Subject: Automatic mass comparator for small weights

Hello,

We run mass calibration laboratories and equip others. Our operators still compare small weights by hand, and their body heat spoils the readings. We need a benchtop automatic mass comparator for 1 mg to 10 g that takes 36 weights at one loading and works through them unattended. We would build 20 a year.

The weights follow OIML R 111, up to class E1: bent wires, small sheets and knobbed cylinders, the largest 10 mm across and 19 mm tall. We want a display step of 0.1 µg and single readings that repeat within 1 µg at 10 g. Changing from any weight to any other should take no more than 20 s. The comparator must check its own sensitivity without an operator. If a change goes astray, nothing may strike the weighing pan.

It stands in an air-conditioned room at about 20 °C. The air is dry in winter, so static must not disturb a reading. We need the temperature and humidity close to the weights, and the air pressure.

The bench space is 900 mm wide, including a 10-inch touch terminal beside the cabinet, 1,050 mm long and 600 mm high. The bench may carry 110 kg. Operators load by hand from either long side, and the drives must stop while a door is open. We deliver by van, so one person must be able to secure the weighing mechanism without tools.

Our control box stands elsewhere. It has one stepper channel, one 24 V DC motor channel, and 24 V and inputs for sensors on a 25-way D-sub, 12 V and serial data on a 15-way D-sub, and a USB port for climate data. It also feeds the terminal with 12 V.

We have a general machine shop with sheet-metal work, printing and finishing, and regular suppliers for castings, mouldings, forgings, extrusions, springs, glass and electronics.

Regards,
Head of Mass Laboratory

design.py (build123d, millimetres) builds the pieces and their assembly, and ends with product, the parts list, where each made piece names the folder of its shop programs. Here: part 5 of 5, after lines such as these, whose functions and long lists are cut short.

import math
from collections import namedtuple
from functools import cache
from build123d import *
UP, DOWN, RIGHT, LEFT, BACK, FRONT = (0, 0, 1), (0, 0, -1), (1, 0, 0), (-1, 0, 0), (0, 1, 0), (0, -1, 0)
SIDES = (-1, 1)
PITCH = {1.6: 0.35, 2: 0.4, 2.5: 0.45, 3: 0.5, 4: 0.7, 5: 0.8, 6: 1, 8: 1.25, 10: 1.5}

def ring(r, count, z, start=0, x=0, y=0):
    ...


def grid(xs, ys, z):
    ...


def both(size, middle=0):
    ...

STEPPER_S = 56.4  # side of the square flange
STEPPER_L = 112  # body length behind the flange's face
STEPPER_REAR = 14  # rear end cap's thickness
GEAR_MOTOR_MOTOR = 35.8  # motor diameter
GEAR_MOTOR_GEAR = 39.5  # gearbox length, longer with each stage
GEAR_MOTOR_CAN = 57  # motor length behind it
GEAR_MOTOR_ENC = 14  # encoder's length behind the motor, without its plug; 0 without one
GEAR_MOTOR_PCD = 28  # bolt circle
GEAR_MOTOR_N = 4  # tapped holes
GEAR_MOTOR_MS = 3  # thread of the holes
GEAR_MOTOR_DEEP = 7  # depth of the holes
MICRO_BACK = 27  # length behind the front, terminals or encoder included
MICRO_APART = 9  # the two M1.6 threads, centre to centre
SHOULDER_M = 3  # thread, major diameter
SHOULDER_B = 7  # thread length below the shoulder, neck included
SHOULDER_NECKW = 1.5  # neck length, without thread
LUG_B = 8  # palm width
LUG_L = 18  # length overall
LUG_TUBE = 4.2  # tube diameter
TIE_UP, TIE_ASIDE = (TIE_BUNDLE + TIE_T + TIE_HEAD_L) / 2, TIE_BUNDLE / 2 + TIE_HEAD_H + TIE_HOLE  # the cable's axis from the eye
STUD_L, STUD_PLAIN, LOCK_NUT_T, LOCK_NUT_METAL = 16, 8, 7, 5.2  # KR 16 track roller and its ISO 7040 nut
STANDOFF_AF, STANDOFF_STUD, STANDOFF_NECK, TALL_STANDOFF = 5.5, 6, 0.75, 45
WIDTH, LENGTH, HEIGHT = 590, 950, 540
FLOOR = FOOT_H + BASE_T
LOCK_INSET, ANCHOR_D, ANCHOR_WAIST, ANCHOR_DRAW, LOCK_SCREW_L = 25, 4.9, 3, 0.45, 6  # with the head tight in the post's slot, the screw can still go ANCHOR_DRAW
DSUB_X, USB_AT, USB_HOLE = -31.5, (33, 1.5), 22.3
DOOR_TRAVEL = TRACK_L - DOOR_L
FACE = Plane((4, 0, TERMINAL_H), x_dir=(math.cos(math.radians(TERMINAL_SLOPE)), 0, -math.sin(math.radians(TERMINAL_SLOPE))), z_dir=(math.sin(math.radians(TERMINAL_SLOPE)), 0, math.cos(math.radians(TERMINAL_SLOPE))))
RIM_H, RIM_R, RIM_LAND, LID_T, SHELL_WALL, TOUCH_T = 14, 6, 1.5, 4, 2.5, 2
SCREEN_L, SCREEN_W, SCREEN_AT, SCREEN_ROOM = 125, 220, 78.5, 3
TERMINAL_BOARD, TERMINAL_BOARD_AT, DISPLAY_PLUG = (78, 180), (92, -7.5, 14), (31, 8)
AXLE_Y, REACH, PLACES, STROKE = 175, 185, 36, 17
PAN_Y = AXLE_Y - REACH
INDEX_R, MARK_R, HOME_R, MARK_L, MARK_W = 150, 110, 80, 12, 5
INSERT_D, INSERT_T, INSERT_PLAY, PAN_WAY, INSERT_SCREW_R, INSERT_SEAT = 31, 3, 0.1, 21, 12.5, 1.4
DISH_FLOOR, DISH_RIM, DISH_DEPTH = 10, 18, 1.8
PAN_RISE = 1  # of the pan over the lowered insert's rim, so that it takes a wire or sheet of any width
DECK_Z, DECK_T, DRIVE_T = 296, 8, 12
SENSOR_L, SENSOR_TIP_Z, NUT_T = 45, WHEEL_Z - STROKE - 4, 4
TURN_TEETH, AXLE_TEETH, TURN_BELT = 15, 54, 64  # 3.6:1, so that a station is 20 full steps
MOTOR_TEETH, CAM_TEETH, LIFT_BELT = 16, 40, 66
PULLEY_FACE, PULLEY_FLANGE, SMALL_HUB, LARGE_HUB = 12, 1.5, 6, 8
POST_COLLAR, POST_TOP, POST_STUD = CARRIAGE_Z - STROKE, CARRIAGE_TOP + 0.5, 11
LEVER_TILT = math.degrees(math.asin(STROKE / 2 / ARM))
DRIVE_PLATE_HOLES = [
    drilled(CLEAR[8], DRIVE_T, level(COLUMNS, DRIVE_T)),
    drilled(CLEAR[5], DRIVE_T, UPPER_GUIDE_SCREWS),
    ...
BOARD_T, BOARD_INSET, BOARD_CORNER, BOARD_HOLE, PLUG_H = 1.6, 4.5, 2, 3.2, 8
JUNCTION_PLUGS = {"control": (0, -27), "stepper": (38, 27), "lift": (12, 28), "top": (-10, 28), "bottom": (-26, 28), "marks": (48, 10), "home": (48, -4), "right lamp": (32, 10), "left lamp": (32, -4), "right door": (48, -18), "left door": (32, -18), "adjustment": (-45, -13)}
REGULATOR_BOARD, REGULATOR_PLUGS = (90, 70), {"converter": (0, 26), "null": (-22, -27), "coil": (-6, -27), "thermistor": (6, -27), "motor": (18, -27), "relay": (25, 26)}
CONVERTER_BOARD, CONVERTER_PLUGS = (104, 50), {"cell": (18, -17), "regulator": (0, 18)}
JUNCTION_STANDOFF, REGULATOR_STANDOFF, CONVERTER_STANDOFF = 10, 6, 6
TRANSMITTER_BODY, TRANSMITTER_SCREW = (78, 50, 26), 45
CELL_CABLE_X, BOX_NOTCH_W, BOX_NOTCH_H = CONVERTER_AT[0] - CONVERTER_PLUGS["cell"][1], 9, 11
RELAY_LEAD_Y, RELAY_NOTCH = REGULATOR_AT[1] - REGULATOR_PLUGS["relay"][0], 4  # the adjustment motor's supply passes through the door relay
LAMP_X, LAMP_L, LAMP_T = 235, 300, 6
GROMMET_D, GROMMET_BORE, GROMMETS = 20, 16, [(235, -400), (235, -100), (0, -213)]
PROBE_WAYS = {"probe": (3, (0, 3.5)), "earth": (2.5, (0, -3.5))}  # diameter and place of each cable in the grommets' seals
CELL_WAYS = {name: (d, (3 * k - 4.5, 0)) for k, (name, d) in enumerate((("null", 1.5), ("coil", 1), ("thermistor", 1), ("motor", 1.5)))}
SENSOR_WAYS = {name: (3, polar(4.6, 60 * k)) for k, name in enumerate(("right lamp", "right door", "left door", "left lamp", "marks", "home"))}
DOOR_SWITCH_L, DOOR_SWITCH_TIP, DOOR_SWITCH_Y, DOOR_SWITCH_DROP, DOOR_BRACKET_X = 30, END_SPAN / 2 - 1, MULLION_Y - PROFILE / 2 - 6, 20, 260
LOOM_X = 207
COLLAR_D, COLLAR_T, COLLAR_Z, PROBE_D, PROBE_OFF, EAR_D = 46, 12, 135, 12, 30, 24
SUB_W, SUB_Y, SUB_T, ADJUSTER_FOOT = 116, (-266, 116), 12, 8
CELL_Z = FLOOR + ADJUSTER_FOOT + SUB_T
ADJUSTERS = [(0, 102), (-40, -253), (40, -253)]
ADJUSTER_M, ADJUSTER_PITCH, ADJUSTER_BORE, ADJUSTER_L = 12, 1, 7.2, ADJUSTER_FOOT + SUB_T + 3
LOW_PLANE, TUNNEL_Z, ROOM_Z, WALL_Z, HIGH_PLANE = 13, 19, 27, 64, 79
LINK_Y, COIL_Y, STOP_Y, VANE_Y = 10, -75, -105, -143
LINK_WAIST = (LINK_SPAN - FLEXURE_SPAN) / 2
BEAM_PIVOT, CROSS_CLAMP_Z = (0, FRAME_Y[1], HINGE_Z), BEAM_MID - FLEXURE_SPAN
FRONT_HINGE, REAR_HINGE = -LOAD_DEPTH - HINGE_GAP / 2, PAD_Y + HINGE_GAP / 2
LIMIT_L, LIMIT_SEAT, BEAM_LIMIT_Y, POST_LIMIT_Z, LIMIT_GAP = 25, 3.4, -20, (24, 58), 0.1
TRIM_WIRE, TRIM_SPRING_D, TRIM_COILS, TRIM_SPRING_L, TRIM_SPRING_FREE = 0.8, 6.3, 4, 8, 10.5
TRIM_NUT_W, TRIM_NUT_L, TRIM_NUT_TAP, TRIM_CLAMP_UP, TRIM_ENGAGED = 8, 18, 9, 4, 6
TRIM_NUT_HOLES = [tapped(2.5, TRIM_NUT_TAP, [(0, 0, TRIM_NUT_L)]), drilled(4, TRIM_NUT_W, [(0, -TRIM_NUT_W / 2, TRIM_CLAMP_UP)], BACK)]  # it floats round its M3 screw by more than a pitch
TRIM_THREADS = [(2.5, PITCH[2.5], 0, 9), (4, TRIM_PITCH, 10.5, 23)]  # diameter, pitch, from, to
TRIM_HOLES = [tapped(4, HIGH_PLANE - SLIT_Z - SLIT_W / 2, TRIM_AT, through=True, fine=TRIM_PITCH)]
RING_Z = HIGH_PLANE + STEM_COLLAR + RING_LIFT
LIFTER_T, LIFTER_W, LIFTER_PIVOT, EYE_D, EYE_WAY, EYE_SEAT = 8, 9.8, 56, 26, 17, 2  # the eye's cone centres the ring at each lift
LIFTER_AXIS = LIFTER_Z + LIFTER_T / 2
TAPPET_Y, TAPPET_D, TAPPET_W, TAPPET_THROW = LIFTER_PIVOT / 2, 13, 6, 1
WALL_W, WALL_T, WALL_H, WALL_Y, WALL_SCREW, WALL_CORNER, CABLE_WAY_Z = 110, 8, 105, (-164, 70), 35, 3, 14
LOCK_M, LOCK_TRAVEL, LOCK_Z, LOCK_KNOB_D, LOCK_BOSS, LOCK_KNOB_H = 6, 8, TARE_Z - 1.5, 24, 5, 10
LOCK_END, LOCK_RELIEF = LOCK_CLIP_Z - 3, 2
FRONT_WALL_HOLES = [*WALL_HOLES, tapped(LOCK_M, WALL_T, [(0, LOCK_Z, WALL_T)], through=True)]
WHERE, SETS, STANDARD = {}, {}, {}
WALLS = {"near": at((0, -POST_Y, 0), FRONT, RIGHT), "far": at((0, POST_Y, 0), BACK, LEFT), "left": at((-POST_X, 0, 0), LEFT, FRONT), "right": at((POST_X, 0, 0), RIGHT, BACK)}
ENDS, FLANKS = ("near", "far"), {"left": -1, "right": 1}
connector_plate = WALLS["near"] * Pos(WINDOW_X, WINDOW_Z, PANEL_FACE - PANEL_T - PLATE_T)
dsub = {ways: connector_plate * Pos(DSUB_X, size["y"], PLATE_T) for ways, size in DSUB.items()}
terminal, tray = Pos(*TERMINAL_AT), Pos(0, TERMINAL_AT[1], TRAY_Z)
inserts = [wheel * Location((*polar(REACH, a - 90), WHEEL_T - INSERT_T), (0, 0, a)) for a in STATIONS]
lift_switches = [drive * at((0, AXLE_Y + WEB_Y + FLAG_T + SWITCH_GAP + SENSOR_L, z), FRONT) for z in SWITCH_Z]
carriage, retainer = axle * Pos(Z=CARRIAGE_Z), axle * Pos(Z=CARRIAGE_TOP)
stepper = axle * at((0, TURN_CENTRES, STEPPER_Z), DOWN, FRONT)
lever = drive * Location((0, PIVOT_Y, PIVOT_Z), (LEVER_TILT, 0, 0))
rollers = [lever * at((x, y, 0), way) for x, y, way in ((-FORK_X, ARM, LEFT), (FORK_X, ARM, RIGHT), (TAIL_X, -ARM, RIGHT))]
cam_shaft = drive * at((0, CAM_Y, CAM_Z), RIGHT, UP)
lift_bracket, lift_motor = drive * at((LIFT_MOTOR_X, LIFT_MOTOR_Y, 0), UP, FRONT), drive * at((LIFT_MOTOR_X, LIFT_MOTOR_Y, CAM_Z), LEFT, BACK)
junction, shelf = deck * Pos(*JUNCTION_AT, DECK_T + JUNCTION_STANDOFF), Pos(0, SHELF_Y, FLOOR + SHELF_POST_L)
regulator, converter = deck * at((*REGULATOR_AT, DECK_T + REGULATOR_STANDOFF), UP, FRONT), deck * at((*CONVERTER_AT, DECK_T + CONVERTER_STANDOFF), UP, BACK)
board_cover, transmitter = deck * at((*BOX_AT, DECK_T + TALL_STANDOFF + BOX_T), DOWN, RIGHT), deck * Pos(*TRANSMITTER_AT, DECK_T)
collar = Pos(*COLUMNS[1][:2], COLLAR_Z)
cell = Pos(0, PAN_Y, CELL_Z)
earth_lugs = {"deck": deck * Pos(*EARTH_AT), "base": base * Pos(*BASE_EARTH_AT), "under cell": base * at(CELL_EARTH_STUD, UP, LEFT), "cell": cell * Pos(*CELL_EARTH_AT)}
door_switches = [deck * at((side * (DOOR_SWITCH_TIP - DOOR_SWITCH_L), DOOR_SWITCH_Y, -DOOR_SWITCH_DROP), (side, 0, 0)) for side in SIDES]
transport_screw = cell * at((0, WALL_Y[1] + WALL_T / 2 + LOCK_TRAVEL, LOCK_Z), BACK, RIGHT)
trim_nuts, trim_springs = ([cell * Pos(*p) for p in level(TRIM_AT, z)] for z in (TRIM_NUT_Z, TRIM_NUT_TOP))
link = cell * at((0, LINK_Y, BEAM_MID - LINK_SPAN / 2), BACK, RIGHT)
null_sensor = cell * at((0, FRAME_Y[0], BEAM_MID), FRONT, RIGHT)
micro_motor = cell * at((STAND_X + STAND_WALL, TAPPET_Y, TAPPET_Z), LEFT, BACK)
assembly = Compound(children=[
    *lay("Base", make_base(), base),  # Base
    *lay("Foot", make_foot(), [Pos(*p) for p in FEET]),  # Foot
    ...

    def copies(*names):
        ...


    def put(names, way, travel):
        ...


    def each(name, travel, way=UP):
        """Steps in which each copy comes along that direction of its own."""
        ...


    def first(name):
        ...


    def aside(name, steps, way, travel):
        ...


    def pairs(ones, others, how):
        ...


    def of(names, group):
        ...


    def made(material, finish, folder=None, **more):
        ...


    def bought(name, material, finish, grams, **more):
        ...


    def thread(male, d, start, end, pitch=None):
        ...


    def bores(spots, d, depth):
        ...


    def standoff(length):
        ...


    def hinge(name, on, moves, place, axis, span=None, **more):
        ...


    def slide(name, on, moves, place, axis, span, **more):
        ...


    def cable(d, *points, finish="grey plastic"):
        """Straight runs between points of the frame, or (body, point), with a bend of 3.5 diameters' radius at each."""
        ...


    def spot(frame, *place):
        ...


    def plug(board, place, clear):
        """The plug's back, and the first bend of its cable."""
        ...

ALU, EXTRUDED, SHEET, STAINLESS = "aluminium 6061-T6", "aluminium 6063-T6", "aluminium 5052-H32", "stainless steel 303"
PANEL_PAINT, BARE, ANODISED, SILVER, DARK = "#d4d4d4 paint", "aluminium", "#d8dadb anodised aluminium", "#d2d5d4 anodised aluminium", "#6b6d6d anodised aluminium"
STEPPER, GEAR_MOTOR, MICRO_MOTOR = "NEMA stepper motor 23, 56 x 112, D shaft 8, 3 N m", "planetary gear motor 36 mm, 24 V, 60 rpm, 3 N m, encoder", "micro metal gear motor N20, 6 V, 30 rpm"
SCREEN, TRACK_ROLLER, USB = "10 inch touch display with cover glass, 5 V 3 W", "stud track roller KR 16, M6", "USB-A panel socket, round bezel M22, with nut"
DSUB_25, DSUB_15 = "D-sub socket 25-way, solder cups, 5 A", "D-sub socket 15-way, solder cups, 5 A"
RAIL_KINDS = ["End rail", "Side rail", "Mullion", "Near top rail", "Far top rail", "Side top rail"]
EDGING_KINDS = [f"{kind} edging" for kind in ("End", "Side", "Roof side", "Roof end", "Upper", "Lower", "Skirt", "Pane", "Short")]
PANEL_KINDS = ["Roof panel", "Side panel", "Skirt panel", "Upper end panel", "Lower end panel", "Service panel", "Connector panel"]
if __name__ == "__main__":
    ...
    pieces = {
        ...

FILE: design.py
        "Guide post": made(STAINLESS, "stainless steel", threads=[thread(True, 8, (0, 0, -2.5), (0, 0, -POST_STUD)), thread(True, 6, (0, 0, POST_TOP + 2), (0, 0, POST_TOP + 10))]),
        "Stop knob": made("brass C360", "brass", threads=bores([(0, 0, 10)], 6, 10)),
        "Drive plate": made(ALU, ANODISED, threads=bores(DRIVE_PLATE_HOLES[2].spots, 8, DRIVE_T)),
        "Sub plate": made(ALU, BARE, threads=[thread(False, ADJUSTER_M, (x, y, 0), (x, y, -SUB_T), ADJUSTER_PITCH) for x, y in ADJUSTERS]),
        "Adjuster": made("brass C360", "brass", threads=[thread(True, ADJUSTER_M, (0, 0, ADJUSTER_FOOT + 1), (0, 0, ADJUSTER_L), ADJUSTER_PITCH)]),
        "Cell eccentric": made("brass C360", "brass"),
        "Cell wall": made(ALU, BARE, threads=bores(FRONT_WALL_HOLES[-1].spots, LOCK_M, WALL_T)),
        "Transport screw": made("brass C360", "brass", threads=[thread(True, LOCK_M, (0, 0, -LOCK_RELIEF), (0, 0, LOCK_END))]),
        "Transport wire": made("stainless spring steel 301", "stainless steel", flexible=True),
        "Cell frame": made(ALU, BARE, threads=[thread(False, h.tap, p, (*p[:2], p[2] - h.tap_depth), h.fine) for h in TRIM_HOLES for p in h.spots]),
        "Trim screw": made("brass C360", "brass", threads=[thread(True, d, (0, 0, start), (0, 0, end), pitch) for d, pitch, start, end in TRIM_THREADS]),
        "Trim nut": made("brass C360", "brass", threads=bores(TRIM_NUT_HOLES[0].spots, TRIM_NUT_HOLES[0].tap, TRIM_NUT_TAP)),
        "Trim spring": made("stainless steel 304", "stainless steel"),
        "Trim weight": made("brass C360", "brass"),
        **{name: made("brass C260", "brass") for name in ("Tare weight", "Clamp plate")},
        "Earth spring": made("phosphor bronze", "bronze", flexible=True),
        "Pan stem": made("aluminium 7075-T6", BARE),
        "Magnet cup": made("mild steel S235", "nickel"),
        "Pole piece": made("mild steel S235", "nickel"),
        "Flexure": made("stainless spring steel 301", "stainless steel", flexible=True),
        "Link": made("stainless spring steel 301", "stainless steel", flexible=True),
        "Lifter cam": made("brass C360", "brass"),
        "Adjustment weight": made("stainless steel 316", "stainless steel"),
        **{name: {"bought": size, "finish": "stainless steel"} for name, size in STANDARD.items()},
        **{f"{name} bearing {ring_}": {"bought": f"BEARING {size}"} for name, size in (("Axle", "6004"), ("Pivot", "608"), ("Cam", "6001")) for ring_ in ("inner", "outer")},
        "Sensor nut": {"bought": "ISO4035 M8x1"},
        "Roller nut": {"bought": "ISO7040 M6"},
        "Limit nut": {"bought": "ISO4032 M4", "finish": "stainless steel"},
        **{name: {"bought": "ISO7089 M5", "finish": "stainless steel"} for name in ("Lift bracket washer", "Eccentric washer")},
        "Trim nut washer": {"bought": "ISO7089 M3", "finish": "stainless steel"},
        "Transport clip": {"bought": "DIN6799 4", "finish": "stainless steel"},
        **{name: {"bought": "ISO2338 5x20"} for name in ("Hub dowel", "Pedestal dowel")},
        "Cell dowel": {"bought": "ISO2338 6x28"},
        "Insert dowel": {"bought": "ISO2338 2.5x6", "finish": "stainless steel"},
        "Trim stud": {"bought": "ROD M3x50", "finish": "stainless steel"},
        "Door magnet": {"bought": "MAGNET 6x3"},
        "Beam stop pin": {"bought": "ISO2338 4x40"},
        "Pan key": {"bought": "ISO2338 2x6"},
        "Foot": bought("levelling foot, fixed base M10 x 18, base 36, 150 kg", "steel", "black plastic", 40, threads=[thread(True, 10, (0, 0, 0), (0, 0, 18))]),
        "Post cap": bought("end cap for 20 x 20 profile", "PA6", "#2b2b2b plastic", 1.5),
        "Anchor": bought("clamping anchor for 20 x 20 profile, slot 6", "steel", "zinc steel", 5.5),
        "Anchor screw": bought("cone-point set screw ISO 4027 M5 x 6, 45H", "alloy steel", "zinc steel", 0.6, threads=[thread(True, 5, (0, 0, 0), (0, 0, -LOCK_SCREW_L))]),
        "Limit screw": bought("cone-point set screw ISO 4027 M4 x 25, A4", "stainless steel 316", "stainless steel", 1.9, threads=[thread(True, 4, (0, 0, 0), (0, 0, -LIMIT_L))]),
        **{name: bought("heavy washer DIN 7349 M4, A2", "stainless steel 304", "stainless steel", 1.2) for name in ("Motor bracket washer", "Adjuster washer")},
        "Side gasket": bought("self-adhesive EPDM foam tape 8 x 3, 910 long", "foam", "black foam", 3),
        "End gasket": bought("self-adhesive EPDM foam tape 8 x 3, 546 long", "foam", "black foam", 1.8),
        "Lap seal": bought("self-adhesive antistatic pile strip 8 x 4, 146 long", "felt", "grey felt", 1),
        "Probe cable seal": bought("slit sealing insert 16 x 8 for cables of 3 and 2.5 mm", "rubber", "black rubber", 1.8),
        "Cell cable seal": bought("slit sealing insert 16 x 8 for two leads of 1.5 and two of 1 mm", "rubber", "black rubber", 1.9),
        "Sensor cable seal": bought("slit sealing insert 16 x 8 for six cables of 3 mm", "rubber", "black rubber", 1.5),
        "Level": bought("circular bubble level 20 x 9, 10 minutes", "acrylic", "#c8dc64 plastic", 4),
        "Door switch": bought("reed door contact M8 x 30, normally open, 48 V 0.5 A", "brass", "nickel", 7, threads=[thread(True, 8, (0, 0, 0), (0, 0, DOOR_SWITCH_L), 1)]),
        "Control socket shell": bought(DSUB_25, "steel", "nickel", 4),
        "Control socket": bought(DSUB_25, "PBT", "black plastic", 7),
        "Cell socket shell": bought(DSUB_15, "steel", "nickel", 3),
        "Cell socket": bought(DSUB_15, "PBT", "black plastic", 4.5),
        "Jack screw": bought("D-sub jack screw M3 x 5", "brass", "nickel", 0.9, threads=[thread(True, 3, (0, 0, 0), (0, 0, -5))]),
        "USB socket": bought(USB, "zinc", "#c4c0be nickel", 25, threads=[thread(True, 22, (0, 0, 0), (0, 0, -12), 1)]),
        "USB nut": bought(USB, "zinc", "nickel", 4, threads=[thread(False, 22, (0, 0, 0), (0, 0, -4), 1)]),
        "Small pane": bought("float glass 3 mm, ground edges, conductive coat", "glass", "clear", 105),
        "Fixed pane": bought("toughened glass 4 mm, 397 long, ground edges, conductive coat", "glass", "clear", 620),
        "Door": bought("toughened glass 4 mm, 428 long, ground edges, conductive coat", "glass", "clear", 670),
        "Glass tape": bought("double-sided acrylic foam tape 0.5 thick, die-cut frame 244 x 167", "foam", "black foam", 4),
        "Touch glass": bought(SCREEN, "glass", "#050505 plastic", 70),
        "Display": bought(SCREEN, "glass", "#fafafa plastic", 270),
        "Axle bush": bought("wrapped composite bush 25 x 28 x 25, runs dry", "mild steel strip with sintered bronze and PTFE lining", "tin-plated steel", 23.4),
        "Carriage bush": bought("sintered bronze bush 10 x 16 x 16", "sintered bronze SINT-A50, oil-soaked", "bronze", 13),
        "Index bush": bought("drill bush DIN 179 A 5 x 8 x 12, hardened", "steel", "steel", 2.9),
        "Insert screw": bought("slotted cheese head screw ISO 1207 M2 x 6, A4", "stainless steel 316", "stainless steel", 0.25, threads=[thread(True, 2, (0, 0, 0), (0, 0, -6))]),
        "Test weight": bought("test weight 10 g, OIML class E1", "stainless steel 316", "stainless steel", 10),
        "Mark sensor": bought("reflex light sensor M8, PNP, 24 V 15 mA", "stainless steel", "stainless steel", 12, threads=[thread(True, 8, (0, 0, 0), (0, 0, SENSOR_L), 1)]),
        "Lift switch": bought("inductive proximity switch M8, PNP, 24 V 10 mA", "stainless steel", "stainless steel", 12, threads=[thread(True, 8, (0, 0, 0), (0, 0, SENSOR_L), 1)]),
        "Grommet": bought("rubber grommet for a 20 mm hole in an 8 mm wall", "rubber", "black rubber", 2.5),
        "Cable tie": bought("nylon mounting tie with M4 eye, drawn round a 6 mm cable", "pa66", "natural white nylon", 0.8),
        "Earth lug": bought("bare ring terminal 2.5 mm2, M4", "copper, tinned", "tin", 1.2),
        "Lamp": bought("LED bar 300 mm, 24 V 2 W", "aluminium", "white plastic", 50),
        "Climate transmitter": bought("temperature, humidity and pressure transmitter, USB 5 V 0.3 W", "ABS", "light grey plastic", 80),
        "Climate probe": bought("temperature and humidity probe 12 x 70", "stainless steel", "stainless steel", 25),
        "Tall standoff": standoff(TALL_STANDOFF),
        "Junction standoff": standoff(JUNCTION_STANDOFF),
        "Regulator standoff": standoff(REGULATOR_STANDOFF),
        "Converter standoff": standoff(CONVERTER_STANDOFF),
        "Axle key": bought("parallel key DIN6885 A 6 x 6 x 14, steel C45", "steel C45", "steel", 3.6),
        "Cam key": bought("parallel key DIN6885 A 5 x 5 x 16, steel C45", "steel C45", "steel", 2.9),
        "Cam pulley key": bought("parallel key DIN6885 A 4 x 4 x 16, steel C45", "steel C45", "steel", 1.9),
        "Axle pulley": bought("timing pulley T5, 54 teeth, 10 mm belt, bore 20, keyway", "aluminium 6061", "aluminium", 230),
        "Cam pulley": bought("timing pulley T5, 40 teeth, 10 mm belt, bore 12, keyway", "aluminium 6061", "aluminium", 140, threads=[thread(False, 5, (0, 6, LARGE_HUB / 2), (0, 20, LARGE_HUB / 2))]),
        **{name: bought(f"timing pulley T5, {teeth} teeth, 10 mm belt, bore 8", "aluminium 6061", "aluminium", grams, threads=[thread(False, 4, (0, 4, SMALL_HUB / 2), (0, 9, SMALL_HUB / 2))]) for name, teeth, grams in (("Rotation pulley", TURN_TEETH, 17), ("Motor pulley", MOTOR_TEETH, 19))},
        "Rotation belt": bought("timing belt T5, 10 wide, endless, 320 long, 64 teeth", "rubber", "black rubber", 7, flexible=True),
        "Lift belt": bought("timing belt T5, 10 wide, endless, 330 long, 66 teeth", "rubber", "black rubber", 8, flexible=True),
        "Rotation motor": bought(STEPPER, "die-cast aluminium", "aluminium", 105.8),
        "Rotation motor stator": bought(STEPPER, "laminated steel", "black paint", 1484.8),
        "Rotation motor leads": bought(STEPPER, "copper wire in pvc", "red plastic", 0.36),
        "Rotation motor shaft": bought(STEPPER, "stainless steel 303", "ground steel", 9.4),
        "Lift gearbox": bought(GEAR_MOTOR, "steel and zinc", "steel", 181.7, threads=bores(ring(GEAR_MOTOR_PCD / 2, GEAR_MOTOR_N, 0, 45), GEAR_MOTOR_MS, GEAR_MOTOR_DEEP)),
        "Lift motor": bought(GEAR_MOTOR, "zinc steel", "grey zinc steel", 227),
        "Lift motor shaft": bought(GEAR_MOTOR, "steel C45", "steel", 11),
        "Adjustment motor": bought(MICRO_MOTOR, "steel", "zinc steel", 8.5, threads=bores(grid(both(MICRO_APART / 2), [0], 0), 1.6, 1.5)),
        "Adjustment motor shaft": bought(MICRO_MOTOR, "steel", "steel", 1.5),
        "Roller stud": bought(TRACK_ROLLER, "bearing steel", "steel", 8, threads=[thread(True, 6, (0, 0, -STUD_PLAIN), (0, 0, -STUD_L))]),
        "Roller": bought(TRACK_ROLLER, "bearing steel", "steel", 11),

        "Lifter pivot": bought("shoulder screw 4 x 10, M3, 12.9", "alloy steel 12.9", "blackened steel", 2.1, threads=[thread(True, SHOULDER_M, (0, 0, -SHOULDER_NECKW), (0, 0, -SHOULDER_B))]),
        "Magnet": bought("samarium-cobalt disc magnet 22 x 6", "samarium-cobalt", "nickel", 19),
        "Coil": bought("bonded coil of aluminium wire, 120 ohm, 12 V 0.3 W", "aluminium", "copper", 3),
        "Thermistor": bought("thermistor 10 k, epoxy bead", "epoxy", "black plastic", 0.2),
        "Null sensor": bought("optical fork sensor with two opposed photodiodes, 5 V 5 mA", "PBT", "black plastic", 4),
    }
    for name, piece in pieces.items():
        if "bought" not in piece:
            piece.setdefault("folder", name.lower().replace(" ", "_"))

    def rail(name, way, travel):
        return aside(f"{name} rail", [first(of(RAIL_KINDS, name)[0]), *each(("Anchor", name), 40, DOWN), *each(("Anchor screw", name), 15)], way, travel)

    def panel(name, way, travel, *fittings):
        strips = [step for strip in of(EDGING_KINDS, name) for step in each(strip, 20, FRONT)]
        return aside(f"{name} panel", [first(of([*PANEL_KINDS, "Small pane"], name)[0]), *strips, *fittings], way, travel)

    def bearing(name, k, way):
        return put([f"{name} bearing inner-{k}", f"{name} bearing outer-{k}"], way, 20)

    def bearing_block(name, k, side):
        return aside(f"{name} block {k}", [first(f"{name} block-{k}"), bearing(name, k, (-side, 0, 0))], (side, 0, 0), 45)

    def door_bay(wall):
        low, high = SETS["Door track", wall]
        return [
            *rail(f"{wall} sill", UP, 30),
            put(low, BACK, LENGTH),
            *aside(f"{wall} fixed pane", [first(("Fixed pane", wall)), *each(("Lap seal", wall), 20)], UP, 20),
            *aside(f"{wall} door", [first(("Door", wall)), put(SETS["Door handle", wall], (FLANKS[wall], 0, 0), 20), *each(("Door magnet", wall), 20)], UP, 20),
            put(high, UP, 20),
            *rail(f"{wall} mullion", BACK, 130),
            *panel(f"{wall} pane", BACK, 110),
            *rail(f"{wall} mid", BACK, LENGTH),
        ]

    def board(name):
        return [*each(f"{name.title()} standoff", 15), *each(f"{name.title()} board", 20), *each(("Board screw", name), 15)]

    def earth(*places):
        return [step for place in places for step in (put(SETS["Earth lug", place], UP, 10), *each(("Earth screw", place), 15))]

    def clamp(*parts):
        return [step for part in parts for step in (*each(("Clamp plate", part), 5), *each(("Flexure screw", part), 8))]

    def guide(k, tier, way):
        return aside(f"{tier} parallel guide", [first(f"Parallel guide-{k}"), *each(("Flexure", f"{tier} front"), 5), *each(("Flexure", f"{tier} rear"), 5), *clamp(f"{tier} guide")], way, 25)

    connectors = aside("connectors", [first("Connector plate"), put(["Control socket shell", "Control socket"], FRONT, 20), put(["Cell socket shell", "Cell socket"], FRONT, 20), *each("Jack screw", 15), put("USB socket", FRONT, 35), put("USB nut", BACK, 35)], BACK, 20)
    mechanism = [
        first("Cell frame"),
        *aside("magnet", [first("Magnet cup"), put("Magnet", UP, 25), put("Pole piece", UP, 25)], UP, 60),
        *each("Cup screw", 40),
        put("Thermistor", UP, 60),
        put("Trim nut", FRONT, 15),
        put("Trim spring", FRONT, 15),
        put("Trim screw", UP, 25),
        *each("Trim nut washer", 10),
        *each("Trim nut screw", 20),
        *aside("beam", [first("Beam"), *aside("coil", [first("Coil former"), put("Coil", DOWN, 15)], DOWN, 15), *each("Coil screw", 25), put("Trim stud", UP, 15), *each(("Flexure", "pivot"), 5), *clamp("crossbar")], UP, 50),
        put("Beam stop pin", RIGHT, 45),
        *each(("Limit screw", "beam"), 15),
        put("Pivot bridge", UP, 20),
        *each("Bridge screw", 25),
        *clamp("bridge"),
        put("Stop plate", BACK, 20),
        *each("Stop plate screw", 30),
        *aside("load post", [first("Load post"), put("Tare weight", BACK, 10), *each("Tare screw", 20)], BACK, 30),
        *each(("Limit screw", "load post"), 22),
        *each("Link", 10),
        *clamp("nose", "post lug"),
        *guide(1, "upper", UP),
        *clamp("frame top", "post top"),
        *guide(2, "lower", DOWN),
        *clamp("frame foot", "post foot"),
        *each("Limit nut", 18),
        put("Trim weight-1", UP, 25),
        put("Trim weight-2", UP, 25),
        *aside("stem", [first("Pan stem"), put("Pan key", RIGHT, 10)], UP, 15),
        *each("Stem set screw", 10),
        *each("Null sensor", 20),
        *each("Null sensor screw", 20),
    ]
    weighing_cell = [
        first("Sub plate"),
        put("Adjuster", DOWN, 25),
        *aside("mechanism", mechanism, UP, 30),
        *aside("adjustment", [first("Lifter stand"), put(["Adjustment motor", "Adjustment motor shaft"], RIGHT, 25), *each("Adjustment motor screw", 10), put("Lifter cam", LEFT, 15), *each("Lifter cam screw", 10)], RIGHT, 70),
        put("Lifter", UP, 60),
        *each("Lifter pivot", 25),
        put("Adjustment weight", UP, 50),
        put("Cell wall", UP, 110),
        *aside("board wall", [first("Board wall"), *each(("Grommet", "cell"), 15), *each(("Cell cable seal", "cell"), 15)], UP, 110),
        *each("Sub plate screw", 25),
        *aside("transport lock", [first("Transport screw"), put("Transport wire", FRONT, 20)], BACK, 70),
        put("Transport clip", LEFT, 15),
        *earth("cell"),
        put("Cell hood", UP, 150),
        put("Front hood", UP, 150),
        *each("Hood screw", 15),
        put("Pan", UP, 25),
    ]
    magazine = [
        first("Wheel"),
        put("Index bush", UP, 20),
        put("Insert dowel", UP, 15),
        put("Insert", UP, 15),
        put("Insert screw", UP, 15),
        put("Hub dowel", UP, 25),
        put("Hub", UP, 30),
        *each("Hub screw", 30),
        put("Axle", DOWN, 200),
        *each("Hub set screw", 20),
        put("Test weight", UP, 25),
    ]
    lift_lever = [first("Lift lever"), *each("Pivot pin", 20), *[put([f"Roller stud-{k}", f"Roller-{k}"], way, 15) for k, way in ((1, LEFT), (2, RIGHT), (3, RIGHT))], *each("Roller nut", 12), *[step for k, side in enumerate(SIDES, 1) for step in bearing_block("Pivot", k, side)]]
    cam_drive = [first("Cam shaft"), put("Cam key", UP, 10), put("Lift cam", RIGHT, 50), *each("Cam set screw", 15), *[step for k, side in enumerate(SIDES, 1) for step in bearing_block("Cam", k, side)], put("Cam pulley key", UP, 10), put("Cam pulley", LEFT, 30), *each("Cam pulley screw", 20)]
    drive_unit = [
        first("Drive plate"),
        *aside("lift lever", lift_lever, UP, 50),
        *aside("cam shaft", cam_drive, UP, 100),
        *each("Block screw", 25),
        *aside("lift motor", [first("Lift bracket"), put(["Lift gearbox", "Lift motor", "Lift motor shaft"], RIGHT, 30), *each("Lift motor screw", 15), put("Motor pulley", LEFT, 25), *each(("Pulley set screw", "lift"), 12)], UP, 80),
        {"put": copies("Lift belt"), "in_place": "threaded"},  # endless: slipped over both pulleys while the bracket is loose
        put("Lift bracket washer", UP, 10),
        *each("Lift bracket screw", 20),
        put("Guide post", UP, 20),
    ]
    deck_seals = copies("Probe cable seal", "Sensor cable seal", ("Cell cable seal", "deck"))
    upper_deck = [
        first("Deck"),
        *aside("drive unit", drive_unit, UP, 20),
        *aside("upper guide", [first("Upper guide"), put("Axle bush-2", DOWN, 30)], DOWN, 25),
        *each("Upper guide screw", 35),
        put("Side rim", UP, 20),
        put("End rim", UP, 20),
        *each("Rim screw", 15),
        *each("Side gasket", 15),
        *each("End gasket", 15),
        *each(("Grommet", "deck"), 15),
        put(deck_seals, UP, 15),
        put("Cable tie", UP, 15),
        *each("Tie screw", 15),
        *earth("deck"),
        put("Door bracket", DOWN, 15),
        *each("Door bracket screw", 15),
        *each("Door switch", 35),
        *each(("Sensor nut", "doors"), 18),
        put("Lamp", DOWN, 15),
        *each("Lamp screw", 15),
        *[step for name in ("junction", "regulator", "converter") for step in board(name)],
        *each("Tall standoff", 15),
        put("Board cover", UP, 55),
        *each("Board cover screw", 15),
        put("Climate transmitter", UP, 20),
        *each("Transmitter screw", 15),
        *aside("magazine cover", [first("Magazine lid"), put("Magazine apron", DOWN, 15), *each("Apron screw", 15), put("Port cap", UP, 10)], DOWN, 20),
        *each("Lid screw", 15),
    ]
    order = [
        first("Base"),
        put("Foot", DOWN, 25),
        *aside("lower guide", [first("Lower guide"), put("Axle bush-1", UP, 30)], UP, 20),
        *each("Lower guide screw", 35),
        put(["Cell dowel", "Pedestal dowel", "Level"], UP, 20),
        put(["Column", "Pedestal"], UP, 20),
        *each("Pillar screw", 35),
        put("Index pin", UP, 20),
        *each("Index pin screw", 25),
        *aside("mark sensors", [first("Mark bracket"), put("Mark sensor", UP, 50), *each(("Sensor nut", "marks"), 30)], UP, 20),
        *each("Mark bracket screw", 15),
        *aside("probe", [first("Probe collar"), put("Climate probe", UP, 30), *each("Probe set screw", 12)], UP, 180),
        *each("Collar set screw", 15),
        *earth("base", "under cell"),
        put("Shelf post", UP, 20),
        *each("Shelf post screw", 35),
        put("Shelf", UP, 20),
        *each("Shelf screw", 20),
        *aside("weighing cell", weighing_cell, UP, 170),
        put("Cell eccentric", UP, 25),
        put(["Adjuster washer", "Eccentric washer"], UP, 10),
        *each("Adjuster screw", 40),
        *each("Eccentric screw", 45),
        *aside("magazine", magazine, UP, 200),
        *aside("upper deck", upper_deck, UP, 150),
        *each("Column screw", 35),
        put(SETS["Earth spring", "axle"], BACK, 10),
        *each(("Earth spring screw", "axle"), 10),
        *aside("carriage", [first("Carriage"), put("Carriage bush", UP, 20), put(["Axle bearing inner", "Axle bearing outer"], UP, 20), put("Bearing retainer", UP, 10), *each("Retainer screw", 15)], UP, 60),
        put("Stop knob", UP, 15),
        put("Pulley spacer", UP, 35),
        put("Axle key", RIGHT, 15),
        put("Axle pulley", UP, 30),
        put("Axle cap", UP, 10),
        *each("Axle screw", 25),
        *aside("motor bracket", [first("Motor bracket"), put("Switch flag", BACK, 10), *each("Switch flag screw", 12)], BACK, 80),
        put("Motor bracket washer", UP, 10),
        *each("Motor bracket screw", 50),
        *aside("rotation motor", [put(["Rotation motor", "Rotation motor stator", "Rotation motor leads", "Rotation motor shaft"], UP, 10), put("Rotation pulley", DOWN, 25), *each(("Pulley set screw", "rotation"), 12)], UP, 35),
        {"put": copies("Rotation belt"), "in_place": "threaded"},  # endless: slipped on while the motor is loose
        *each("Rotation motor screw", 120),
        *aside("lift switches", [first("Switch bracket"), put("Lift switch", BACK, 50), *each(("Sensor nut", "lift"), 30)], BACK, 60),
        *each("Switch bracket screw", 15),
        *[{"put": [half], "path": [[0, 0, rise], [side * 60, 0, 0]]} for name, rise in (("Masking plate", 2.5), ("Pan shield", 0.5)) for half, side in zip(copies(name), (1, -1))],
        put("Post", UP, 20),
        *each("Post screw", 35),
        *[step for wall in WALLS for step in rail(f"{wall} low", UP, HEIGHT)],
        *[step for wall in FLANKS for step in panel(f"{wall} lower", UP, HEIGHT)],
        *[step for wall in FLANKS for step in aside(f"{wall} door bay", door_bay(wall), UP, HEIGHT)],
        *each(("Earth spring", "glass"), 20, FRONT),
        *[{"put": [screw], "path": [[0, 0, -40], [0, -LENGTH, 0]]} for screw in SETS["Earth spring screw", "glass"]],
        *panel("near lower", UP, HEIGHT, put("Service cover", FRONT, 10), *each("Cover screw", 15)),
        *panel("far lower", UP, HEIGHT),
        *[step for wall in ENDS for step in rail(f"{wall} mid", UP, HEIGHT)],
        *panel("near upper", UP, 250, *connectors, *each("Plate screw", 15)),
        *[step for wall in ("far", *FLANKS) for step in panel(f"{wall} upper", UP, 250)],
        *aside("roof", [*panel("roof", UP, 20), *[step for wall, way in (("near", FRONT), ("far", BACK), ("left", LEFT), ("right", RIGHT)) for step in rail(f"{wall} top", way, 30)]], UP, 40),
        put("Post cap", UP, 15),
        put("Tray", RIGHT, 80),
        *each("Tray screw", 15),
        *aside("terminal", [first("Terminal base"), {"put": copies("Terminal board"), "path": [[0, 3, 0], [5, 0, 0], [0, 0, 60]]}, *each("Terminal board screw", 60), *aside("screen", [first("Terminal bezel"), put("Glass tape", FACE.z_dir, 20), put(["Touch glass", "Display"], FACE.z_dir, 20)], UP, 80), *each("Shell screw", 25)], UP, 40),
    ]

    # The axle screw, the guide posts, the stop knobs, the trim stud and all set screws on turning parts go in with thread-locker, which is not listed
    joins = [
        *pairs("Post cap", "Post", "press"),
        *pairs("Door handle", "Door", "glue"),
        *[[SETS["Fixed pane", wall][0], SETS["Door track", wall][0], "glue"] for wall in FLANKS],
        ["Glass tape-1", "Terminal bezel-1", "glue"],
        ["Touch glass-1", "Glass tape-1", "glue"],
        ["Axle bush-1", "Lower guide-1", "press"],
        ["Axle bush-2", "Upper guide-1", "press"],
        *pairs("Index bush", "Wheel", "press"),
        *[join for name in ("Hub dowel", "Insert dowel") for join in pairs(name, "Wheel", "press")],
        *[join for name in ("Cell dowel", "Pedestal dowel") for join in pairs(name, "Base", "press")],
        *[join for name in ("Side gasket", "End gasket") for join in pairs(name, "Deck", "glue")],
        *pairs("Lap seal", "Fixed pane", "glue"),
        *pairs("Door magnet", "Door", "glue"),
        *[[seal, grommet, "press"] for seal, grommet in zip(deck_seals + SETS["Cell cable seal", "cell"], SETS["Grommet"])],
        *[[grommet, "Deck-1", "press"] for grommet in SETS["Grommet", "deck"]],
        ["Level-1", "Base-1", "glue"],
        *pairs("Carriage bush", "Carriage", "press"),
        ["Axle bearing outer-1", "Carriage-1", "press"],
        ["Axle bearing inner-1", "Axle-1", "press"],
        *pairs("Pivot pin", "Lift lever", "press"),
        *pairs("Pivot bearing inner", "Pivot pin", "press"),
        *pairs("Pivot bearing outer", "Pivot block", "press"),
        *pairs("Cam bearing inner", "Cam shaft", "press"),
        *pairs("Cam bearing outer", "Cam block", "press"),
        ["Magnet-1", "Magnet cup-1", "glue"],
        ["Pole piece-1", "Magnet-1", "glue"],
        ["Thermistor-1", "Cell frame-1", "glue"],
        ["Coil-1", "Coil former-1", "glue"],
        ["Beam stop pin-1", "Cell frame-1", "press"],
        ["Pan key-1", "Pan stem-1", "press"],
        ["Transport wire-1", "Transport screw-1", "press"],
        ["Port cap-1", "Magazine lid-1", "rests"],
        ["Pan-1", "Pan stem-1", "rests"],
        *[join for name in ("Cell hood", "Front hood") for join in pairs("Masking plate", name, "rests")],
        *pairs("Pan shield", "Masking plate", "rests"),
    ]

    def clamped(*parts):
        return [(name, part) for part in parts for name in ("Clamp plate", "Flexure screw")]

    bodies = {
        "frame": ["Base-1"],
        "carriage": copies("Carriage", "Carriage bush", "Axle bearing outer", "Bearing retainer", "Retainer screw", "Motor bracket", "Motor bracket washer", "Motor bracket screw", "Switch flag", "Switch flag screw", "Rotation motor", "Rotation motor stator", "Rotation motor leads", "Rotation motor screw", "Rotation belt"),
        "wheel": copies("Axle", "Wheel", "Hub", "Hub screw", "Hub set screw", "Hub dowel", "Index bush", "Insert", "Insert dowel", "Insert screw", "Axle bearing inner", "Pulley spacer", "Axle key", "Axle pulley", "Axle cap", "Axle screw"),
        "rotation rotor": copies("Rotation motor shaft", "Rotation pulley", ("Pulley set screw", "rotation")),
        "lift lever": copies("Lift lever", "Pivot pin", "Pivot bearing inner", "Roller stud", "Roller nut"),
        **{f"roller {k}": [f"Roller-{k}"] for k in (1, 2, 3)},
        "cam shaft": copies("Cam shaft", "Cam key", "Cam pulley key", "Lift cam", "Cam set screw", "Cam pulley", "Cam pulley screw", "Cam bearing inner"),
        "lift rotor": copies("Lift motor shaft", "Motor pulley", ("Pulley set screw", "lift")),
        **{f"{wall} door": copies(("Door", wall), ("Door handle", wall), ("Door magnet", wall)) for wall in FLANKS},
        "reference weight": ["Test weight-1"],
        "test weight": ["Test weight-2"],
        "beam": copies("Beam", "Coil former", "Coil", "Coil screw", "Trim stud", "Trim weight", *clamped("crossbar", "nose")),
        "upper guide": copies("Parallel guide-1", *clamped("upper guide"), ("Flexure", "upper front")),
        "lower guide": copies("Parallel guide-2", *clamped("lower guide"), ("Flexure", "lower front")),
        "load post": copies("Load post", "Tare weight", "Tare screw", "Stem set screw", "Pan stem", "Pan key", "Pan", *clamped("post top", "post foot", "post lug")),
        "link": ["Link-1"],
        "lifter cam": copies("Adjustment motor shaft", "Lifter cam", "Lifter cam screw"),
        "lifter": ["Lifter-1"],
        "adjustment weight": ["Adjustment weight-1"],
        "transport lock": copies("Transport screw", "Transport wire", "Transport clip"),
    }
    BEAM_SWING = 0.25  # within the load post's stops
    GUIDE_SWING = BEAM_SWING * (LINK_Y - BEAM_PIVOT[1]) / (FRONT_HINGE - REAR_HINGE)
    joints = [
        hinge("lift cam", "frame", "cam shaft", cam_shaft, RIGHT),
        hinge("lift rotor", "frame", "lift rotor", lift_motor, RIGHT),
        hinge("lift lever", "frame", "lift lever", lever, RIGHT, (-2 * LEVER_TILT, 0)),
        *[hinge(f"roller {k}", "lift lever", f"roller {k}", place, RIGHT) for k, place in enumerate(rollers, 1)],
        slide("lift", "frame", "carriage", carriage, UP, (-STROKE, 0)),
        hinge("rotation", "carriage", "wheel", carriage, UP),
        hinge("rotation rotor", "carriage", "rotation rotor", stepper, UP),
        *[slide(name, "wheel", name, place, UP, (0, PAN_RISE + DISH_DEPTH), lifts_off=True) for name, place in zip(("reference weight", "test weight"), inserts)],
        *[slide(f"{wall} door", "frame", f"{wall} door", WHERE[SETS["Door", wall][0]], FRONT, (0, DOOR_TRAVEL)) for wall in FLANKS],
        hinge("beam", "frame", "beam", cell * Pos(*BEAM_PIVOT), RIGHT, both(BEAM_SWING), flexes=SETS["Flexure", "pivot"][0]),
        hinge("link", "beam", "link", link * Pos(0, -LINK_WAIST), RIGHT, both(2 * BEAM_SWING), flexes="Link-1"),
        hinge("upper guide", "frame", "upper guide", cell * Pos(0, REAR_HINGE, HIGH_PLANE), RIGHT, both(GUIDE_SWING), flexes=SETS["Flexure", "upper rear"][0]),
        hinge("lower guide", "frame", "lower guide", cell * Pos(0, REAR_HINGE, LOW_PLANE), RIGHT, both(GUIDE_SWING), flexes=SETS["Flexure", "lower rear"][0]),
        hinge("pan", "upper guide", "load post", cell * Pos(0, FRONT_HINGE, HIGH_PLANE), RIGHT, both(GUIDE_SWING), flexes=SETS["Flexure", "upper front"][0]),
        hinge("adjustment cam", "frame", "lifter cam", micro_motor, RIGHT),
        hinge("lifter", "frame", "lifter", cell * Pos(0, LIFTER_PIVOT, LIFTER_AXIS), RIGHT, (0, math.degrees(2 * TAPPET_THROW / (LIFTER_PIVOT - TAPPET_Y)))),
        slide("adjustment weight", "lifter", "adjustment weight", cell * Pos(Z=RING_Z), UP, (0, 2.6), lifts_off=True),
        {**hinge("transport lock", "frame", "transport lock", transport_screw, FRONT, (0, 360 * LOCK_TRAVEL / PITCH[LOCK_M])), "type": "screw", "pitch": PITCH[LOCK_M]},
    ]

    J = {name: plug(junction, place, {"control": 45.4, "stepper": 30, "lift": 51.6}.get(name, 16)) for name, place in JUNCTION_PLUGS.items()}
    R = {name: plug(regulator, place, 11) for name, place in REGULATOR_PLUGS.items()}
    C = {name: plug(converter, place, 22 if name == "cell" else 11) for name, place in CONVERTER_PLUGS.items()}
    W = {name: (x + dx, y + dy) for (x, y), ways in zip(GROMMETS, (PROBE_WAYS, SENSOR_WAYS, CELL_WAYS)) for name, (_, (dx, dy)) in ways.items()}
    on_deck, on_base = DECK_Z + DECK_T + 0.2, FLOOR + 0.2
    stepper_leads = [("carriage", spot(stepper, 0, -STEPPER_S / 2 - out, 0.6 * STEPPER_REAR - STEPPER_L)) for out in (50, 12)]
    lift_plug = [spot(lift_motor, 0, -0.2 * GEAR_MOTOR_MOTOR, -GEAR_MOTOR_GEAR - GEAR_MOTOR_CAN - GEAR_MOTOR_ENC - out) for out in (70, 4.5)]

    def to_cell(name):
        """From a plug of the regulator board, down through the deck's seal and in through that of the cell's wall."""
        return [*R[name], (*W[name], R[name][1][2]), (*W[name], CELL_Z + CABLE_WAY_Z), (W[name][0], PAN_Y + WALL_Y[0] + 10, CELL_Z + CABLE_WAY_Z)]

    def barrel(lug, out=0):
        return spot(earth_lugs[lug], LUG_L - LUG_B / 2 + out, 0, LUG_TUBE / 2)

    def to_chamber(name, high, low):
        """From a plug of the junction board, down through the deck's seal."""
        return [J[name][0], (*J[name][0][:2], high), (W[name][0] - 5, -270, high), (*W[name], high), (*W[name], low)]

    product = {
        "name": "Automatic mass comparator, 10 g, 36 positions",
        "yearly": 20,
        "pieces": pieces,
        "bodies": bodies,
        "joins": joins,
        "joints": joints,
        "stops": [
            {"joint": "lift", "at": -STROKE, "between": ["Carriage-1", "Guide post-1"]},
            *[{"joint": "transport lock", "at": at_, "between": [copy, "Cell wall-1"]} for at_, copy in zip(joints[-1]["range"], ("Transport clip-1", "Transport screw-1"))],
            *[{"joint": f"{wall} door", "at": at_, "between": [SETS["Door", wall][0], other]} for wall, post in zip(FLANKS, ("Post-1", "Post-2")) for at_, other in ((0, SETS["Mullion", f"{wall} mullion"][0]), (DOOR_TRAVEL, post))],
        ],
        "loops": [{"between": ["load post", other], "at": list(place.position), "axis": RIGHT} for other, place in (("lower guide", cell * Pos(0, FRONT_HINGE, LOW_PLANE)), ("link", link * Pos(0, LINK_WAIST)))],
        "couples": [
            {"follows": "rotation rotor", "drive": "rotation", "ratio": AXLE_TEETH / TURN_TEETH, "between": ["Rotation pulley-1", "Axle pulley-1"], "belt": "Rotation belt-1"},
            {"follows": "lift rotor", "drive": "lift cam", "between": ["Motor pulley-1", "Cam pulley-1"], "belt": "Lift belt-1"},
        ],
        "followers": [
            {"joint": "lift lever", "between": ["Roller-3", "Lift cam-1"], "toward": -1},
            {"joint": "lift", "between": ["Carriage-1", "Roller-1"], "toward": -1},
            {"joint": "reference weight", "between": ["Test weight-1", "Pan-1"], "toward": -1},
            {"joint": "test weight", "between": ["Test weight-2", "Pan-1"], "toward": -1},
            {"joint": "lifter", "between": ["Lifter-1", "Lifter cam-1"], "toward": 1},
            {"joint": "adjustment weight", "between": ["Adjustment weight-1", "Pan stem-1"], "toward": -1},
        ],
        "bends": [[spring, other] for spring, other in zip(copies("Earth spring"), [*[copy for wall in FLANKS for copy in copies(("Fixed pane", wall), ("Door", wall), ("Small pane", f"{wall} pane"))], "Axle-1"])] + [["Transport wire-1", "Tare weight-1"]],
        "springs": [{"copy": copy, "from": ["frame", list(spot(place, 0, 0, 0))], "to": ["frame", list(spot(place, 0, 0, TRIM_SPRING_L))]} for copy, place in zip(copies("Trim spring"), trim_springs)],
        "drives": [
            {"joint": "rotation", "by": ["Rotation motor-1", "Rotation motor shaft-1"], "rated": 3, "peak": 5, "speed": 20},  # 3.6:1; the peak is what five belt teeth carry
            {"joint": "lift cam", "by": ["Lift gearbox-1", "Lift motor shaft-1"], "rated": 3, "peak": 5, "speed": 60},
            {"joint": "adjustment cam", "by": ["Adjustment motor-1", "Adjustment motor shaft-1"], "rated": 0.05, "peak": 0.15, "speed": 180},  # stopped when the cell's reading jumps by the ring's weight
            {"joint": "beam", "by": ["Magnet-1", "Coil-1"], "rated": 0.005, "peak": 0.008, "speed": 1},  # 12 N/A at 65 mm: 1.3 mA empty, 3.8 mA at full load, 11 mA at most
        ],
        "tools": [{"on": "Insert-1", "at": list((inserts[0] * Pos(Z=INSERT_T - DISH_DEPTH)).position), "payload_kg": 0.0101}],
        # Rails, all from the control box, which holds the supply, both motor drivers and the stop circuit:
        #   25-way socket, 5 A a contact -> control loom -> junction board:
        #     two stepper phases, 24 V chopped, 2 A -> stepper cable -> rotation motor. Its driver is always enabled, and holds the wheel at standstill with 1 A.
        #     H-bridge, 24 V, limited to 1 A -> door relay -> lift cable -> lift motor; its encoder is on the board's 5 V
        #     24 V 0.5 A, fused -> top and bottom switches, door contacts, mark and home sensors (a cable and an input each) and two lamps
        #     Both door contacts in series hold the relay. With a door open, it breaks and shorts the lift motor, and cuts the feed of the stepper driver's step input,
        #     which otherwise comes from the top switch: no step passes, and the wheel stays held. The stop key on the screen cuts the steps and the lift.
        #     The relay's third contact breaks the adjustment motor's supply, which comes over from the regulator board and goes back on one lead.
        #     Lamps and mark sensors are switched, and are off while a weight is read.
        #   15-way socket, 12 V 0.3 A and serial data -> shielded cell cable -> converter board -> regulator board, both on the deck:
        #     coil, null sensor, thermistor and adjustment motor, each on its own screened lead; a 5 V reference gives the servo's bias, and a 6 V regulator feeds the null sensor's lamp
        #     Its shell earths the base with the frame and the cell, and the deck with the magazine's cover; springs earth the six panes' coat and the axle.
        #   USB socket, 5 V 0.1 A -> climate transmitter on the deck -> probe in the chamber
        #   The terminal takes 12 V 1.6 A and its data from the control box at its rear sockets; a flat cable feeds the display, 5 V 0.6 A.
        # The thin leads are tied to their neighbours and the panels, and those ties are not drawn
        "cables": [
            cable(8, spot(dsub[25], 0, 0, -9), spot(dsub[25], 0, 0, -40), *J["control"][::-1]),
            cable(6, *J["stepper"], (LOOM_X, -205, 353), *[(LOOM_X, y, DECK_Z + DECK_T + TIE_UP) for y in (-140, 130)], (LOOM_X, 240, 390), (165, 240, 505), *stepper_leads, finish="black rubber"),
            cable(5, *J["lift"], *lift_plug, finish="black rubber"),
            *[cable(3, *J[name], (x - 20, -190, 339), (x, -130, on_deck + 1.5), (x, 385, on_deck + 1.5), (70, 405, 335), spot(switch, 0, 0, -60), spot(switch, 0, 0, 0)) for name, x, switch in zip(("bottom", "top"), (194, 199), lift_switches)],
            *[cable(3, *to_chamber(name, 339, 270), (183 + dx, -20 - dx, 270), (183 + dx, -20 - dx, on_base + 1.5), (186 + dx, 70, on_base + 1.5), (r, 110 + dx, on_base + 1.5), (r, AXLE_Y, on_base + 1.5), (r, AXLE_Y, SENSOR_TIP_Z - SENSOR_L)) for name, r, dx in (("marks", MARK_R, -2), ("home", HOME_R, 2))],
            *[cable(3, *to_chamber(name, 347, 282), (side * LAMP_X, -40, 282), (side * LAMP_X, 0, DECK_Z - LAMP_T / 2), (side * LAMP_X, AXLE_Y - LAMP_L / 2, DECK_Z - LAMP_T / 2)) for name, side in (("left lamp", -1), ("right lamp", 1))],
            *[cable(3, *to_chamber(name, 355, 276), (side * 215, -30, 276), (side * 215, 20, DECK_Z - 1.7), (side * 215, 300, DECK_Z - 1.7), spot(switch, 0, 0, -29), spot(switch, 0, 0, 0)) for name, side, switch in zip(("left door", "right door"), SIDES, door_switches)],
            cable(6, *[spot(dsub[15], x, 0, z) for x, z in ((0, -9), (0, -44), (-52, -44))], *[(x, y, DECK_Z + DECK_T + TIE_UP) for x, y in ((70, -420), (CELL_CABLE_X, -420), (CELL_CABLE_X, -348))], (CELL_CABLE_X, -318, C["cell"][1][2]), *C["cell"][::-1]),
            cable(4, spot(connector_plate, *USB_AT, -22), spot(connector_plate, *USB_AT, -56), (140, -405, 357), (90, -405, 318), spot(transmitter, TRANSMITTER_BODY[0] / 2, -7, 14), finish="black rubber"),
            cable(3, spot(transmitter, TRANSMITTER_BODY[0] / 2, 8, 14), (*W["probe"], 318), *[(x, y, on_base + 1.5) for x, y in (W["probe"], (W["probe"][0], -300), (-205, -300), (-205, 270))], spot(collar, 0, -PROBE_OFF, on_base + 1.5 - COLLAR_Z), spot(collar, 0, -PROBE_OFF, -10)),
            cable(2.5, spot(dsub[15], -10, 0, -9), spot(dsub[15], -10, 0, -25), barrel("deck", 36), barrel("deck"), finish="green plastic"),
            cable(2.5, spot(dsub[15], 10, 0, -9), spot(dsub[15], 10, 0, -22), (*W["earth"], 330), (*W["earth"], FLOOR + LUG_TUBE / 2), barrel("base"), finish="green plastic"),
            cable(2.5, barrel("cell"), barrel("cell", 14), barrel("under cell", 14), barrel("under cell"), finish="green plastic"),
            cable(3, *C["regulator"], *R["converter"][::-1]),
            cable(1.5, *J["adjustment"], *[(x, RELAY_LEAD_Y, z) for x, z in ((70, J["adjustment"][1][2]), (70, on_deck + 0.8), (30, on_deck + 0.8), (30, R["relay"][1][2]))], *R["relay"][::-1]),
            cable(1.5, *to_cell("null"), (0, -150, 90), spot(null_sensor, 0, -10, 8)),
            cable(1, *to_cell("coil"), (20, -160, 110), (36, -145, 131), (36, -50, 132), (14, -38, 131), ("beam", (1, -45, 124)), ("beam", (1, -70, 124)), ("beam", (8, -78, 124)), ("beam", (8, -85, 113.5)), finish="copper"),  # two hair-thin ribbons cross to the beam at its pivot
            cable(1, *to_cell("thermistor"), (24, -160, 105), (39, -145, 129), (36, -118, 130), (14, -114, 130), (10, -108, 100), (2.5, -108, 92)),
            cable(1.5, *to_cell("motor"), (42, -155, 65), (44, -20, 65), spot(micro_motor, 0, 0, -MICRO_BACK - 14), spot(micro_motor, 0, 0, -MICRO_BACK)),
            cable(0.3, *[spot(terminal * Pos(*TERMINAL_BOARD_AT) * Pos(*DISPLAY_PLUG), out, 0, BOARD_T + up) for out, up in ((3, 1), (10, 1), (10, 9))], spot(terminal * FACE.location, SCREEN_AT, 0, -TOUCH_T - 5), finish="white plastic"),
        ],
        "order": order,
        "beside": ["Terminal base-1"],  # the terminal stands on the table, inside the tray's window
        "show": [
            {"move": {"left door": DOOR_TRAVEL, "right door": DOOR_TRAVEL}, "seconds": 0.8},
            {"move": {"left door": 0, "right door": 0}, "seconds": 0.8},
            {"move": {"rotation": 90}, "seconds": 0.7},
            {"move": {"rotation": 0}, "seconds": 0.7},
            {"move": {"adjustment cam": 360}, "seconds": 0.8},
            {"move": {"lift cam": 180}, "seconds": 0.8},
            {"move": {"lift cam": 360}, "seconds": 0.8},
            {"move": {"rotation": -360 / PLACES}, "seconds": 0.5},
            {"move": {"lift cam": 540}, "seconds": 0.8},
            {"move": {"lift cam": 720}, "seconds": 0.8},
            {"move": {"rotation": 0}, "seconds": 0.4},
        ],
        "spec": {"size": [None, LENGTH, HEIGHT], "grams": 96000, "volts": 24, "watts": 60},
    }
